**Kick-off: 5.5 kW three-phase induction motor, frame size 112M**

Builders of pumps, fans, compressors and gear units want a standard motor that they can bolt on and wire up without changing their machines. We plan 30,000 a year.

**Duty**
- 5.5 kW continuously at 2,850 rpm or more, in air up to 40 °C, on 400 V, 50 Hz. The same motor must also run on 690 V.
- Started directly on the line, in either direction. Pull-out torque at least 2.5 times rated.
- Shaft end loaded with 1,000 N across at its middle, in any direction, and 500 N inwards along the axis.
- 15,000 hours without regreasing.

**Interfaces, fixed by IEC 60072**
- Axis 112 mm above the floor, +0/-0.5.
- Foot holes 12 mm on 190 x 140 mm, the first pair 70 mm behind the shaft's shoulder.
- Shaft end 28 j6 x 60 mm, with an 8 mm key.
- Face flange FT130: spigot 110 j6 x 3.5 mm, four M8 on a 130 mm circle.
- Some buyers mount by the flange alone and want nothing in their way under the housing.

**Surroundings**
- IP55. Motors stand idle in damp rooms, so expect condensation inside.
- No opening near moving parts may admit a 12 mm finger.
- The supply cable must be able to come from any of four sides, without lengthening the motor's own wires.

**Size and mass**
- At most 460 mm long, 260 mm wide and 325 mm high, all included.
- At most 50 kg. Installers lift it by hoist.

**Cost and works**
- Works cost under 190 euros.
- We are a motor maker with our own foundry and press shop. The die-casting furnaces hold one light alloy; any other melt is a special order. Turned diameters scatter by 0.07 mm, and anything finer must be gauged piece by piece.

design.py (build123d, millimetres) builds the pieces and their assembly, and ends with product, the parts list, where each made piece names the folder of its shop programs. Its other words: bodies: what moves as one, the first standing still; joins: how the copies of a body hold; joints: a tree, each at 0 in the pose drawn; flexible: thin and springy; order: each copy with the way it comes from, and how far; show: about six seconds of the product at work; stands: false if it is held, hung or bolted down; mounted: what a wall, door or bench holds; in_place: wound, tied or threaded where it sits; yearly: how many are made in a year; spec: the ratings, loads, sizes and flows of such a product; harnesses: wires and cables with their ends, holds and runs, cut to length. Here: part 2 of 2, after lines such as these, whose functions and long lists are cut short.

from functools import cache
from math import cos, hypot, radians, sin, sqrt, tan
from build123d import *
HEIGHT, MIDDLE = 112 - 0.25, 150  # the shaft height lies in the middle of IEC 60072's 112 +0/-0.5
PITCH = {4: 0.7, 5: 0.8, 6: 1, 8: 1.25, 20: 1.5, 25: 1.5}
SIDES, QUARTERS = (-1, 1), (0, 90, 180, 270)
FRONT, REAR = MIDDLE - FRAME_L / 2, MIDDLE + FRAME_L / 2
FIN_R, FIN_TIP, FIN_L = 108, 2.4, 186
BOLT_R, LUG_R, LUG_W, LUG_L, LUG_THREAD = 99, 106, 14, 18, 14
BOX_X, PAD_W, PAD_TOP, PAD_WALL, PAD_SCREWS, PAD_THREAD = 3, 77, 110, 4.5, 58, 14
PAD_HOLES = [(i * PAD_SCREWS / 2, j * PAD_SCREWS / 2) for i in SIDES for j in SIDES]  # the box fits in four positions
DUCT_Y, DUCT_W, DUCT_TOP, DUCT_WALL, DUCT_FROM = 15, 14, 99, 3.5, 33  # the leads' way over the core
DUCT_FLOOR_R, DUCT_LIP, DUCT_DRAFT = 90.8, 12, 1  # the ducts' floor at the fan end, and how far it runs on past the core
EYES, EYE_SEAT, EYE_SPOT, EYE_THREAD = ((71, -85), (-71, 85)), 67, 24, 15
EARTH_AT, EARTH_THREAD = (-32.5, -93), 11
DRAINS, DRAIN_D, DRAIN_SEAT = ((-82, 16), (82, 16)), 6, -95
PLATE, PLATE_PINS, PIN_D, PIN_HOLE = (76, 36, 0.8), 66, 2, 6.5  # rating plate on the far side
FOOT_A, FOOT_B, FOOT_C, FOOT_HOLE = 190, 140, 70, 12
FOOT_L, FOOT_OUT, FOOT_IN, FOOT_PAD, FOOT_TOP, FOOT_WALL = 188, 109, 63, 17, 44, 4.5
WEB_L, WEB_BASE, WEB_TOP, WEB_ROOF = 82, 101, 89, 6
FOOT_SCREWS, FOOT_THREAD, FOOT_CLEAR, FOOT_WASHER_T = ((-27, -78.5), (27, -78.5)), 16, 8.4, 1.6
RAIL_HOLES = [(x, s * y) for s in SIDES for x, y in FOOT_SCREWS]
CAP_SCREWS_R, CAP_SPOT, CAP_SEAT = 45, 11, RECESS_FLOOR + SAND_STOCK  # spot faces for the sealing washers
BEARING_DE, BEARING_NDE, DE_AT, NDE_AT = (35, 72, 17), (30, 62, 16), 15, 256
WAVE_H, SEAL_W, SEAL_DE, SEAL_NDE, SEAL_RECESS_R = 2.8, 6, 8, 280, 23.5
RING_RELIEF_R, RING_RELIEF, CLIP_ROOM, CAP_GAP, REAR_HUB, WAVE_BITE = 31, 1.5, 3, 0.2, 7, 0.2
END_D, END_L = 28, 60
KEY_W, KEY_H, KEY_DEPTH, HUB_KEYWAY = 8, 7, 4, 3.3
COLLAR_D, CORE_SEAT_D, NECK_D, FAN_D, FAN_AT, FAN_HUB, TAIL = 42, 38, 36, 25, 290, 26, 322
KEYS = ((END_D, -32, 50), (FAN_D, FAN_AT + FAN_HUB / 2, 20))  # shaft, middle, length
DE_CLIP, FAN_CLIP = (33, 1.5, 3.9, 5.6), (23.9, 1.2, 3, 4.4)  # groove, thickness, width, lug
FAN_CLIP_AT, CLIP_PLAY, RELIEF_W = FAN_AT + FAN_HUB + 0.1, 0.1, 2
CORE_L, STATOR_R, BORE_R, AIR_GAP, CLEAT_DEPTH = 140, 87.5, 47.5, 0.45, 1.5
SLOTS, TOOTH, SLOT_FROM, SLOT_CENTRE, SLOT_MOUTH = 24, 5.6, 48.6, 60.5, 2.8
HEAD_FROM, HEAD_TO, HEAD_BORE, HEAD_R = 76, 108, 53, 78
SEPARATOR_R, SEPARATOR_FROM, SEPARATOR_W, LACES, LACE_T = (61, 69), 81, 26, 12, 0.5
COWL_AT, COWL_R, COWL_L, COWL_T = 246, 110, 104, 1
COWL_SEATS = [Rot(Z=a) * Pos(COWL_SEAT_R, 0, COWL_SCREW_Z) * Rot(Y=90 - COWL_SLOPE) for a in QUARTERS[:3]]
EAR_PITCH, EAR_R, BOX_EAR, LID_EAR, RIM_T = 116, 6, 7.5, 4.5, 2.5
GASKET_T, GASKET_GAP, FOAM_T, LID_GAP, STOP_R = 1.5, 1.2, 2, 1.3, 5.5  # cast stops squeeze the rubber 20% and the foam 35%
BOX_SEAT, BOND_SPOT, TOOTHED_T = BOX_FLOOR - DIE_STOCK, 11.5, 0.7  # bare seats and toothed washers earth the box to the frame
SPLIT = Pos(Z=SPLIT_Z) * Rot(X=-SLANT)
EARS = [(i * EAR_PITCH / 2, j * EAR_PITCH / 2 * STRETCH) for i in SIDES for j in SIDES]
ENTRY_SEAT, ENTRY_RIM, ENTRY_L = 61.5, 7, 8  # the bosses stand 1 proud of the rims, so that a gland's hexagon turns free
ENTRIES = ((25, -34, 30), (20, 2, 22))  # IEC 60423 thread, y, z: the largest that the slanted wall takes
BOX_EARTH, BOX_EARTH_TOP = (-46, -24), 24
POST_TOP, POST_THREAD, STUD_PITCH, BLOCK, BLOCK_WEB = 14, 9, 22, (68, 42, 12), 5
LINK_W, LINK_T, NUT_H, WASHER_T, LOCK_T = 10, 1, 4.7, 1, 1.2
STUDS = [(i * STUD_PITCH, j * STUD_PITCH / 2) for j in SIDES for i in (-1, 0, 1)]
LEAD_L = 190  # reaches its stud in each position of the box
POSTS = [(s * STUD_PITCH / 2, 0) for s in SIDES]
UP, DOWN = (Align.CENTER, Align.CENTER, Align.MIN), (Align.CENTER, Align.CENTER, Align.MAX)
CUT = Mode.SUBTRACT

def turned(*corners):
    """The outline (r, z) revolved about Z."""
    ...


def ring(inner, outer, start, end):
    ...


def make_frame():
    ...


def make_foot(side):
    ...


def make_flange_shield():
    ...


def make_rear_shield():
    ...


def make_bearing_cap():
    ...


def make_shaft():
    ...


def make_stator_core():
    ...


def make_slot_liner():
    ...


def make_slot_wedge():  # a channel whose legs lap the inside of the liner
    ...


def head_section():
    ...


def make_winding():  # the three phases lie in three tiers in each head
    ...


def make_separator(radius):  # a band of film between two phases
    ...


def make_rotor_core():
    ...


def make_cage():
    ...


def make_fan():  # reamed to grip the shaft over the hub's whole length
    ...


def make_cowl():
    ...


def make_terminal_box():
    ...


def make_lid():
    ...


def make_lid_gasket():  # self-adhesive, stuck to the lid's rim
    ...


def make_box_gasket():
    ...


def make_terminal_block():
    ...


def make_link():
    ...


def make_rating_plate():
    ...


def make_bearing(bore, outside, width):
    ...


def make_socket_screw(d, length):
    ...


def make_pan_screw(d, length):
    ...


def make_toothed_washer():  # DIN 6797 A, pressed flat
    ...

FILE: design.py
def make_lacing():  # a hitch round the head at every second tooth, and the run between them
    with BuildPart() as hitch:
        with BuildSketch(Plane.XZ):
            add(head_section())
            offset(amount=LACE_T)
            add(head_section(), mode=CUT)
        revolve(axis=Axis.Z, revolution_arc=2)
    with BuildPart() as lacing:
        add(ring(HEAD_R + 0.1, HEAD_R + 0.1 + LACE_T, HEAD_TO - 13, HEAD_TO - 10.5))
        with PolarLocations(0, LACES, 180 / SLOTS - 1):
            add(hitch.part)
    return lacing.part


def make_stud():
    with BuildPart() as stud:
        with BuildSketch():
            RegularPolygon(4, 6, major_radius=False)
        extrude(amount=3.5)
        Cylinder(2.5, 25, align=DOWN)
    return stud.part


def make_nut():
    with BuildPart() as nut:
        with BuildSketch():
            RegularPolygon(4, 6, major_radius=False)
            Circle(2.5, mode=CUT)
        extrude(amount=NUT_H)
    return nut.part


def make_eye():  # DIN 580 M8
    with BuildPart() as eye:
        add(turned((0, -13), (4, -13), (4, 0), (10, 0), (10, 2.7), (2.2, 6), (0, 6)))
        with Locations((0, 0, 18)):
            Torus(14, 4, rotation=(90, 0, 0))
    return eye.part


def make_key(length):
    with BuildPart() as key:
        with BuildSketch():
            SlotOverall(length, KEY_W)
        extrude(amount=KEY_H)
        chamfer(key.edges().filter_by(Axis.Z, reverse=True), 0.3)
    return key.part


def make_v_ring(shaft):  # free, its bore is a tenth under the shaft and its lip 1.5 past the face at z = 0
    r = shaft / 2
    return turned((r - 0.4, 2.2), (r + 1, 2.2), (r + 3.1, -0.6), (r + 4, -0.6), (r + 1.9, 2.8), (r + 4, 2.8), (r + 4, SEAL_W), (r - 0.4, SEAL_W))


def make_wave_washer():  # 4.5 high when free; drawn only a little into bearing and shield
    sheet = 0.7
    wave, turns = (WAVE_H - sheet) / 2 + WAVE_BITE, [radians(a) for a in range(0, 360, 10)]
    rims = [Edge.make_spline([(r * cos(a), r * sin(a), wave + wave * cos(3 * a)) for a in turns], periodic=True) for r in (26.15, 30.8)]
    with BuildPart() as washer:
        extrude(Face.make_surface_from_curves(*rims), amount=sheet, dir=(0, 0, 1))
    return washer.part


def make_circlip(groove, thickness, width, lug):  # DIN 471
    with BuildPart() as clip:
        with BuildSketch():
            with Locations((0, 0.2 * width)):
                Circle(groove / 2 + 0.8 * width)
            with Locations((0, 0.5 - (groove + lug) / 2)):
                RectangleRounded(2.7 * lug, lug + 0.7, 1)
                Rectangle(0.9 * lug, 2 * lug, mode=CUT)
                with GridLocations(1.8 * lug, 0, 2, 1):
                    Circle(0.225 * lug, mode=CUT)
            Circle(groove / 2, mode=CUT)
        extrude(amount=thickness)
    return clip.part


def make_entry_plug(d):
    with BuildPart() as plug:
        add(turned((0, 0), (d / 2 - 2.5, 0), (d / 2 - 2.5, -8), (d / 2, -8), (d / 2, 0), (d / 2 + 2, 0), (d / 2 + 2, 4, 1.5), (0, 4)))
        with Locations((0, 0, 4)):
            Box(d - 6, 2, 2, align=DOWN, mode=CUT)
    return plug.part


def make_drain_plug():
    """Slit, with a barb that springs out inside the frame; water runs in at the slit and out sideways through the cap."""
    r = DRAIN_D / 2
    with BuildPart() as plug:
        add(turned((0, 2.5), (r - 0.8, 2.5), (r - 0.8, -12), (r - 0.2, -12), (r + 0.4, -9.4), (r, -9.4), (r, 0), (5, 0), (5, 3.5, 1), (0, 3.5)))
        with Locations((0, 0, -12)):
            Box(1.2, 2 * DRAIN_D, 6, align=UP, mode=CUT)
        with Locations((0, 0, 2.5)):
            Box(2 * DRAIN_D, 3, 0.9, align=DOWN, mode=CUT)
    return plug.part


def station(x):
    """A place on the motor's axis: z runs to the rear, y up."""
    return Pos(x, 0, HEIGHT) * Plane.YZ.location


FLIP = Rot(Y=180)
FRAME = Pos(MIDDLE, 0, HEIGHT)
BOX = FRAME * Pos(BOX_X, 0, PAD_TOP + GASKET_GAP)
LID = BOX * SPLIT * Pos(Z=LID_GAP)
PLATE_SEAT = FRAME * Plane.ZX.offset(FIN_R).location
EARTHS = [BOX * Pos(*BOX_EARTH, BOX_EARTH_TOP), station(FRONT) * Pos(*EARTH_AT) * FLIP]
LINK_Z = POST_TOP + BLOCK[2] + NUT_H  # the lead's ring lug lies between nut and link, and lifts the rest by 0.8
TERMINALS = [BOX * Pos(x, y, LINK_Z + LINK_T) for x, y in STUDS]

if __name__ == "__main__":
    liner, wedge, link, eye = make_slot_liner(), make_slot_wedge(), make_link(), make_eye()
    nut, stud, washer, lock_washer = make_nut(), make_stud(), ring(2.65, 5, 0, WASHER_T), ring(2.55, 4.6, 0, LOCK_T)
    pin = turned((0, -5), (PIN_D / 2, -5), (PIN_D / 2, 0), (1.75, 0), (1.75, 1.2, 1.1), (0, 1.2))
    (de_inner, de_outer), (nde_inner, nde_outer) = make_bearing(*BEARING_DE), make_bearing(*BEARING_NDE)
    slots = [station(MIDDLE) * Rot(Z=k * 360 / SLOTS) for k in range(SLOTS)]
    heads = [station(MIDDLE) * FLIP, station(MIDDLE)]
    foot_seats = [Pos(MIDDLE + x, y, FOOT_TOP - WEB_ROOF) * FLIP for x, y in RAIL_HOLES]
    bolts = [end * at for end in (station(FRONT - LUG_L) * FLIP, station(REAR + LUG_L)) for at in PolarLocations(BOLT_R, 4)]
    keys = [Pos(middle, 0, HEIGHT + d / 2 - KEY_DEPTH) * make_key(length) for d, middle, length in KEYS]
    plugs = [BOX * Pos(ENTRY_SEAT, y, z) * Rot(Y=90) * make_entry_plug(d) for d, y, z in ENTRIES]
    assembly = Compound(children=[
        FRAME * make_frame(),  # Frame-1
        Pos(X=MIDDLE) * make_foot(-1),  # Right foot-1
        Pos(X=MIDDLE) * make_foot(1),  # Left foot-1
        *[at * ring(4.2, 8, 0, FOOT_WASHER_T) for at in foot_seats],  # Foot washer
        *[at * Pos(Z=FOOT_WASHER_T) * make_socket_screw(8, 20) for at in foot_seats],  # Foot screw
        station(MIDDLE) * make_stator_core(),  # Stator core-1
        *[at * liner for at in slots],  # Slot liner
        *[at * wedge for at in slots],  # Slot wedge
        station(MIDDLE) * make_winding(),  # Winding-1
        *[at * make_separator(SEPARATOR_R[0]) for at in heads],  # Inner separator
        *[at * make_separator(SEPARATOR_R[1]) for at in heads],  # Outer separator
        *[at * make_lacing() for at in heads],  # Lacing cord
        station(0) * make_shaft(),  # Shaft-1
        station(MIDDLE) * make_rotor_core(),  # Rotor core-1
        station(MIDDLE) * make_cage(),  # Cage-1
        keys[0],  # Drive key-1
        keys[1],  # Fan key-1
        station(DE_AT) * de_inner,  # Drive bearing inner-1
        station(DE_AT) * de_outer,  # Drive bearing outer-1
        station(DE_AT) * FLIP * make_circlip(*DE_CLIP),  # Bearing circlip-1
        station(NDE_AT) * nde_inner,  # Rear bearing inner-1
        station(NDE_AT) * nde_outer,  # Rear bearing outer-1
        station(NDE_AT + BEARING_NDE[2] - WAVE_BITE) * make_wave_washer(),  # Wave washer-1
        station(DE_AT + BEARING_DE[2]) * make_bearing_cap(),  # Bearing cap-1
        *[station(CAP_SEAT - WASHER_T) * at * ring(2.85, 5, 0, WASHER_T) for at in PolarLocations(CAP_SCREWS_R, 2)],  # Sealing washer
        *[station(CAP_SEAT - WASHER_T) * at * FLIP * make_socket_screw(5, 30) for at in PolarLocations(CAP_SCREWS_R, 2)],  # Cap screw
        station(0) * make_flange_shield(),  # Flange shield-1
        station(REAR) * make_rear_shield(),  # Rear shield-1
        *[at * make_socket_screw(6, 30) for at in bolts],  # Shield bolt
        station(SEAL_DE) * FLIP * make_v_ring(BEARING_DE[0]),  # Drive V-ring-1
        station(SEAL_NDE) * make_v_ring(BEARING_NDE[0]),  # Rear V-ring-1
        station(FAN_AT) * make_fan(),  # Fan-1
        station(FAN_CLIP_AT) * make_circlip(*FAN_CLIP),  # Fan circlip-1
        station(COWL_AT) * make_cowl(),  # Cowl-1
        *[station(COWL_AT) * at * make_pan_screw(5, 8) for at in COWL_SEATS],  # Cowl screw
        BOX * Pos(Z=-(GASKET_T + GASKET_GAP) / 2) * make_box_gasket(),  # Box gasket-1
        BOX * make_terminal_box(),  # Terminal box-1
        *[BOX * Pos(x, y, BOX_SEAT) * make_toothed_washer() for x, y in PAD_HOLES],  # Toothed washer
        *[BOX * Pos(x, y, BOX_SEAT + TOOTHED_T) * make_socket_screw(6, 16) for x, y in PAD_HOLES],  # Box screw
        BOX * Pos(Z=POST_TOP) * make_terminal_block(),  # Terminal block-1
        *[BOX * Pos(x, y, POST_TOP + BLOCK_WEB) * make_socket_screw(4, 12) for x, y in POSTS],  # Block screw
        *[BOX * Pos(x, y, POST_TOP + BLOCK[2] - BLOCK_WEB) * FLIP * stud for x, y in STUDS],  # Terminal stud
        *[BOX * Pos(x, y, LINK_Z - NUT_H) * nut for x, y in STUDS],  # Stud nut
        *[BOX * Pos(x, 0, LINK_Z) * link for x, _ in STUDS[:3]],  # Link
        *[at * washer for at in TERMINALS],  # Terminal washer
        *[at * Pos(Z=WASHER_T) * lock_washer for at in TERMINALS + EARTHS],  # Lock washer
        *[at * Pos(Z=WASHER_T + LOCK_T) * nut for at in TERMINALS],  # Terminal nut
        *[at * washer for at in EARTHS],  # Earth washer
        *[at * Pos(Z=WASHER_T + LOCK_T) * make_pan_screw(5, 10) for at in EARTHS],  # Earth screw
        LID * Pos(Z=-FOAM_T) * make_lid_gasket(),  # Lid gasket-1
        LID * make_lid(),  # Lid-1
        *[LID * Pos(x, y, LID_EAR) * make_pan_screw(4, 12) for x, y in EARS],  # Lid screw
        plugs[0],  # Large entry plug-1
        plugs[1],  # Small entry plug-1
        *[FRAME * Pos(x, y, DRAIN_SEAT) * FLIP * make_drain_plug() for x, y in DRAINS],  # Drain plug
        *[FRAME * Pos(x, y, EYE_SEAT) * eye for x, y in EYES],  # Lifting eye
        PLATE_SEAT * make_rating_plate(),  # Rating plate-1
        *[PLATE_SEAT * Pos(0, s * PLATE_PINS / 2, PLATE[2]) * pin for s in SIDES],  # Plate pin
    ])


def copies(name, count, first=1):
    return [f"{name}-{k}" for k in range(first, first + count)]


def put(names, way, travel):
    return {"put": [names] if isinstance(names, str) else names, "from": way, "travel": travel}


def male(d, length):
    return [{"male": True, "d": d, "pitch": PITCH[d], "from": [0, 0, 0], "to": [0, 0, -length]}]


def lead(k, net):
    """A sleeved lead, ready lugged: up from the rear head, through its duct, round a slack loop in the pad and up to its stud."""
    x, y = STUDS[k]
    side, lane = (1 if y > 0 else -1), DUCT_Y + 4 * x / STUD_PITCH
    lug = (BOX * Pos(x, y, LINK_Z)).position
    start = [MIDDLE + HEAD_FROM + 12, side * lane, HEIGHT + sqrt(HEAD_R**2 - lane**2)]
    duct = [[MIDDLE + along, side * lane, HEIGHT + DUCT_TOP - 4.5] for along in (CORE_L / 2 + DUCT_LIP, DUCT_FROM)]
    loop = [list((BOX * Pos(*at)).position) for at in ((x / 6 - 20, side * lane / 3, -10), (0.7 * x, side * 26, 0), (x, side * 35, 22))]
    return {"name": f"Lead {net}", "after": "Block screw-1",
            "ends": {"coil": {"on": "Winding-1", "by": "lead", "at": start, "out": [0, 0, 1]},
                     "stud": {"on": f"Terminal stud-{k + 1}", "by": "ring M5", "at": list(lug), "out": [0, side, 0], "row": [0, 0, 1]}},
            "runs": [{"via": ["coil", LEAD_L, *duct, *loop, "stud"], "cover": "white sleeve"}],
            "wires": [[net, "coil.1", "stud.1", "1.5 mm2 silicone " + {"U": "brown", "V": "black", "W": "grey"}[net[0]], 6.1]]}


BLUE = "#24587a paint"  # the top coat goes on the finished motor, over screws and seal edges; given piece by piece
FEET = ["Right foot-1", "Left foot-1"]
FORE, AFT, ABOVE, BELOW, BEHIND = [-1, 0, 0], [1, 0, 0], [0, 0, 1], [0, 0, -1], [0, 1, 0]
OFF_LID = list(Plane(SPLIT).z_dir)
CAGE_MELT = "rotor aluminium 99.8, 58% IACS at least, from a furnace of its own: no housing alloy or returns"
MADE = {"Frame": ("aluminium A380", BLUE), "Right foot": ("aluminium A380", BLUE), "Left foot": ("aluminium A380", BLUE),
        "Flange shield": ("cast iron", BLUE), "Rear shield": ("cast iron", BLUE),
        "Bearing cap": ("aluminium A380", "aluminium"), "Shaft": ("steel C45", "bright steel"),
        "Stator core": ("electrical steel M400-50A", "steel"), "Rotor core": ("electrical steel M400-50A", "steel"),
        "Slot liner": ("polyester film", "white plastic"), "Slot wedge": ("polyester film", "white plastic"),
        "Inner separator": ("polyester film", "white plastic"), "Outer separator": ("polyester film", "white plastic"),
        "Cage": ("aluminium A380", "aluminium"),
        "Winding": ("copper winding", "copper"), "Fan": ("PP", "black plastic"), "Cowl": ("steel DC01", BLUE),
        "Terminal box": ("aluminium A380", BLUE), "Lid": ("aluminium A380", BLUE), "Box gasket": ("rubber NBR", "black rubber"),
        "Lid gasket": ("foam", "#24587a rubber"),  # closed-cell EPDM
        "Terminal block": ("BMC", "light grey plastic"),
        "Link": ("brass C260", "brass"), "Rating plate": ("stainless steel 304", "stainless steel")}

product = {
    "name": "Three-phase induction motor 112M B34, 5.5 kW, two poles",
    "yearly": 30000,
    "pieces": {
        **{name: {"folder": name.lower().replace(" ", "_"), "material": material, "finish": finish} for name, (material, finish) in MADE.items()},
        **{f"{end} bearing {part}": {"bought": f"deep groove ball bearing {size}-2Z/C3, shielded, greased for life", "material": "bearing steel 100Cr6",
                                     "finish": "steel", "grams": grams / 2}
           for end, size, grams in (("Drive", 6207, 290), ("Rear", 6206, 200)) for part in ("inner", "outer")},
        "Lacing cord": {"bought": "braided polyester lacing cord 2.5 x 0.5, class F", "material": "polyester cord", "finish": "white fabric", "grams": 2},
        "Toothed washer": {"bought": "toothed lock washer M6, DIN 6797 A, 6.4 x 11 x 0.7", "material": "zinc steel", "finish": "zinc steel", "grams": 0.3},
        "Wave washer": {"bought": "wave spring washer for bearing 6206, 61.6 x 52.3 x 0.7, 120 N at 2.8 high", "material": "spring steel", "finish": "bright steel", "grams": 4.6, "flexible": True},
        "Drive key": {"bought": "parallel key DIN6885 A 8 x 7 x 50, steel C45", "material": "steel C45", "finish": "bright steel", "grams": 21},
        "Fan key": {"bought": "parallel key DIN6885 A 8 x 7 x 20, steel C45", "material": "steel C45", "finish": "bright steel", "grams": 8},
        "Bearing circlip": {"bought": "shaft circlip DIN 471 35 x 1.5, groove 33 x 1.6", "material": "spring steel", "finish": "blackened steel", "grams": 4.1},
        "Fan circlip": {"bought": "shaft circlip DIN 471 25 x 1.2, groove 23.9 x 1.3", "material": "spring steel", "finish": "blackened steel", "grams": 1.8},
        "Sealing washer": {"bought": "bonded seal M5, 5.7 x 10 x 1, nitrile lip in a steel ring", "material": "mild steel", "finish": BLUE, "grams": 0.4},
        "Lock washer": {"bought": "spring lock washer M5, DIN 127 B, 5.1 x 9.2 x 1.2", "material": "zinc steel", "finish": "zinc steel", "grams": 0.4},
        "Drive V-ring": {"bought": "V-ring seal VA-35, NBR", "material": "rubber NBR", "finish": "#24587a rubber", "grams": 3},
        "Rear V-ring": {"bought": "V-ring seal VA-30, NBR", "material": "rubber NBR", "finish": "black rubber", "grams": 3},
        "Lifting eye": {"bought": "eye bolt DIN580 M8, 140 kg, steel C15E, zinc-plated", "material": "forged steel C15E", "finish": BLUE, "grams": 47, "threads": male(8, 13)},
        "Large entry plug": {"bought": "blanking plug M25 x 1.5 with sealing lip, IP68", "material": "PA6", "finish": "black plastic", "grams": 4, "threads": male(25, 8)},
        "Small entry plug": {"bought": "blanking plug M20 x 1.5 with sealing lip, IP68", "material": "PA6", "finish": "black plastic", "grams": 3, "threads": male(20, 8)},
        "Drain plug": {"bought": "barbed push-in drain plug 6, self-draining, IP55", "material": "LDPE", "finish": "black plastic", "grams": 0.4},
        "Plate pin": {"bought": "grooved pin 2 x 5, round head, steel, ISO 8746", "material": "mild steel", "finish": "zinc steel", "grams": 0.2},
        # all screws but the box's, the lid's and the electrical ones go in with thread locker
        "Shield bolt": {"bought": "ISO4762 M6x30", "finish": BLUE}, "Cap screw": {"bought": "ISO4762 M5x30", "finish": BLUE},
        "Foot screw": {"bought": "ISO4762 M8x20", "finish": BLUE}, "Cowl screw": {"bought": "ISO7045 M5x8", "finish": BLUE},
        "Lid screw": {"bought": "ISO7045 M4x12", "finish": BLUE}, "Foot washer": {"bought": "ISO7089 M8", "finish": BLUE},
        "Box screw": {"bought": "ISO4762 M6x16"}, "Block screw": {"bought": "ISO4762 M4x12"},
        "Earth screw": {"bought": "ISO7045 M5x10"}, "Earth washer": {"bought": "ISO7089 M5"},
        # studs, nuts and plain washers of the terminals are solid brass
        "Terminal stud": {"bought": "ISO4017 M5x25", "finish": "brass"}, "Stud nut": {"bought": "ISO4032 M5", "finish": "brass"},
        "Terminal washer": {"bought": "ISO7089 M5", "finish": "brass"}, "Terminal nut": {"bought": "ISO4032 M5", "finish": "brass"},
    },
    "bodies": {"stator": ["Frame-1"],
               "rotor": ["Shaft-1", "Rotor core-1", "Cage-1", "Drive key-1", "Fan key-1", "Drive bearing inner-1", "Rear bearing inner-1",
                         "Drive V-ring-1", "Rear V-ring-1", "Fan-1", "Bearing circlip-1", "Fan circlip-1"]},
    "joins": [["Stator core-1", "Frame-1", "press"],  # shrunk in with the frame at 220 C; the rotor core goes on hot too
              ["Cage-1", "Rotor core-1", "overmould"], ["Bearing circlip-1", "Shaft-1", "snap"], ["Fan circlip-1", "Shaft-1", "snap"],
              *[[f"{name}-1", "Shaft-1", "press"] for name in ("Rotor core", "Drive bearing inner", "Rear bearing inner", "Drive key",
                                                               "Fan key", "Fan", "Drive V-ring", "Rear V-ring")],  # V-rings are stretched on
              *[[film, other, "glue"] for film in copies("Slot liner", SLOTS) + copies("Slot wedge", SLOTS)
                for other in ("Stator core-1", "Winding-1")],  # held by the winding's varnish
              *[[film, "Winding-1", "glue"] for film in copies("Inner separator", 2) + copies("Outer separator", 2)],
              *[[name, "Winding-1", "tie"] for name in copies("Lacing cord", 2)], ["Lid gasket-1", "Lid-1", "glue"],
              *[[name, "Frame-1", "snap"] for name in copies("Drain plug", 2)],
              *[[name, "Frame-1", "press"] for name in copies("Plate pin", 2)]],  # the pins grip by three ridges, 2.15 across
    "joints": [{"name": "shaft", "type": "hinge", "on": "stator", "moves": "rotor", "at": [MIDDLE, 0, HEIGHT], "axis": AFT}],
    # the leads are brazed, sleeved and laced to the head first, and pushed through the ducts before the rear shield goes on
    "harnesses": [lead(k, net) for k, net in enumerate(("U1", "V1", "W1", "W2", "U2", "V2"))],
    "order": [
        {"put": ["Frame-1"]},
        {"group": "wound stator", "steps": [
            {"put": ["Stator core-1"]}, put(copies("Slot liner", SLOTS), AFT, 160), {"put": ["Winding-1"], "in_place": "wound"},
            put(copies("Slot wedge", SLOTS), AFT, 200),
            *[put([f"Inner separator-{k}", f"Outer separator-{k}"], way, 40) for k, way in ((1, FORE), (2, AFT))],
            {"put": copies("Lacing cord", 2), "in_place": "tied"}]},
        put("@wound stator", AFT, 230),
        put(FEET, BELOW, 50), put(copies("Foot washer", 4), BELOW, 50), put(copies("Foot screw", 4), BELOW, 70),
        {"group": "rotor", "steps": [
            {"put": ["Rotor core-1"]}, put("Cage-1", AFT, 200),
            put("Shaft-1", FORE, 280),  # here the core's outside is ground between the shaft's centres, and the rotor balanced
            put("Bearing cap-1", FORE, 110),
            put(["Drive bearing inner-1", "Drive bearing outer-1"], FORE, 100), put(["Rear bearing inner-1", "Rear bearing outer-1"], AFT, 80),
            put("Bearing circlip-1", FORE, 90), put("Flange shield-1", FORE, 130), put(copies("Sealing washer", 2), FORE, 30),
            put(copies("Cap screw", 2), FORE, 50)]},
        put("@rotor", FORE, 300), put(copies("Shield bolt", 4), FORE, 70),
        {"group": "rear end", "steps": [{"put": ["Rear shield-1"]}, put("Wave washer-1", FORE, 40)]},
        put("@rear end", AFT, 90), put(copies("Shield bolt", 4, 5), AFT, 50),
        put("Drive V-ring-1", FORE, 80), put("Rear V-ring-1", AFT, 50),
        put("Fan key-1", ABOVE, 20), put("Fan-1", AFT, 40), put("Fan circlip-1", AFT, 30), put("Cowl-1", AFT, 100),
        *[put(name, list(Plane(station(0) * at).z_dir), 20) for name, at in zip(copies("Cowl screw", 3), COWL_SEATS)],
        put("Box gasket-1", ABOVE, 20), put("Terminal box-1", ABOVE, 30), put(copies("Toothed washer", 4), ABOVE, 70), put(copies("Box screw", 4), ABOVE, 80),
        {"group": "block", "steps": [
            {"put": ["Terminal block-1"]}, put(copies("Terminal stud", 6), BELOW, 40), put(copies("Stud nut", 6), ABOVE, 30)]},
        put("@block", ABOVE, 60), put(copies("Block screw", 2), ABOVE, 60), put(copies("Link", 3), ABOVE, 40),
        *[put(copies(name, 6), ABOVE, 40) for name in ("Terminal washer", "Lock washer", "Terminal nut")],
        *[put(name, ABOVE, 50) for name in ("Earth washer-1", "Lock washer-7", "Earth screw-1")],
        *[put(name, FORE, 70) for name in ("Earth washer-2", "Lock washer-8", "Earth screw-2")],
        {"group": "lid", "steps": [{"put": ["Lid-1"]}, put("Lid gasket-1", [-v for v in OFF_LID], 20)]},
        put("@lid", OFF_LID, 40), put(copies("Lid screw", 4), OFF_LID, 40),
        put(["Large entry plug-1", "Small entry plug-1"], AFT, 15), put(copies("Drain plug", 2), BELOW, 15),
        put(copies("Lifting eye", 2), ABOVE, 50), put("Rating plate-1", BEHIND, 10), put(copies("Plate pin", 2), BEHIND, 10),
        put("Drive key-1", ABOVE, 20)],
    "show": [{"move": {"shaft": 180}, "seconds": 1.5}, {"move": {"shaft": 2160}, "seconds": 4.5, "steady": True}],
    "stands": False, "mounted": FEET,
    # fuses, overload relay, gland and supply cable are the installer's
    # watts are those at the shaft, 18.1 Nm at 2900 rpm; the load of 55 Nm is the breakdown torque
    "spec": {"volts": 400, "watts": 5500, "ip": 55, "grams": 42000, "size": [410, 232, 292],
             "mates": [["Flange shield-1", "IEC 112 B14 motor", [0, 0, HEIGHT], AFT], ["Shaft-1", "keyed shaft 28"],
                       ["Right foot-1", "IEC 112M feet", [FOOT_C + FOOT_B / 2, 0, 0], ABOVE]],
             "work": [{"drive": "shaft", "by": "motor", "out": "shaft", "travel": 360, "newtons": 18000, "rated": 18100}],
             "loads": [{"joint": "shaft", "newton_metres": 55}, {"on": "Shaft-1", "newtons": 1200, "way": BELOW, "at": [-END_L / 2, 0, HEIGHT]},
                       {"on": "Shaft-1", "newtons": 600, "way": AFT, "at": [-END_L, 0, HEIGHT]}]},
}
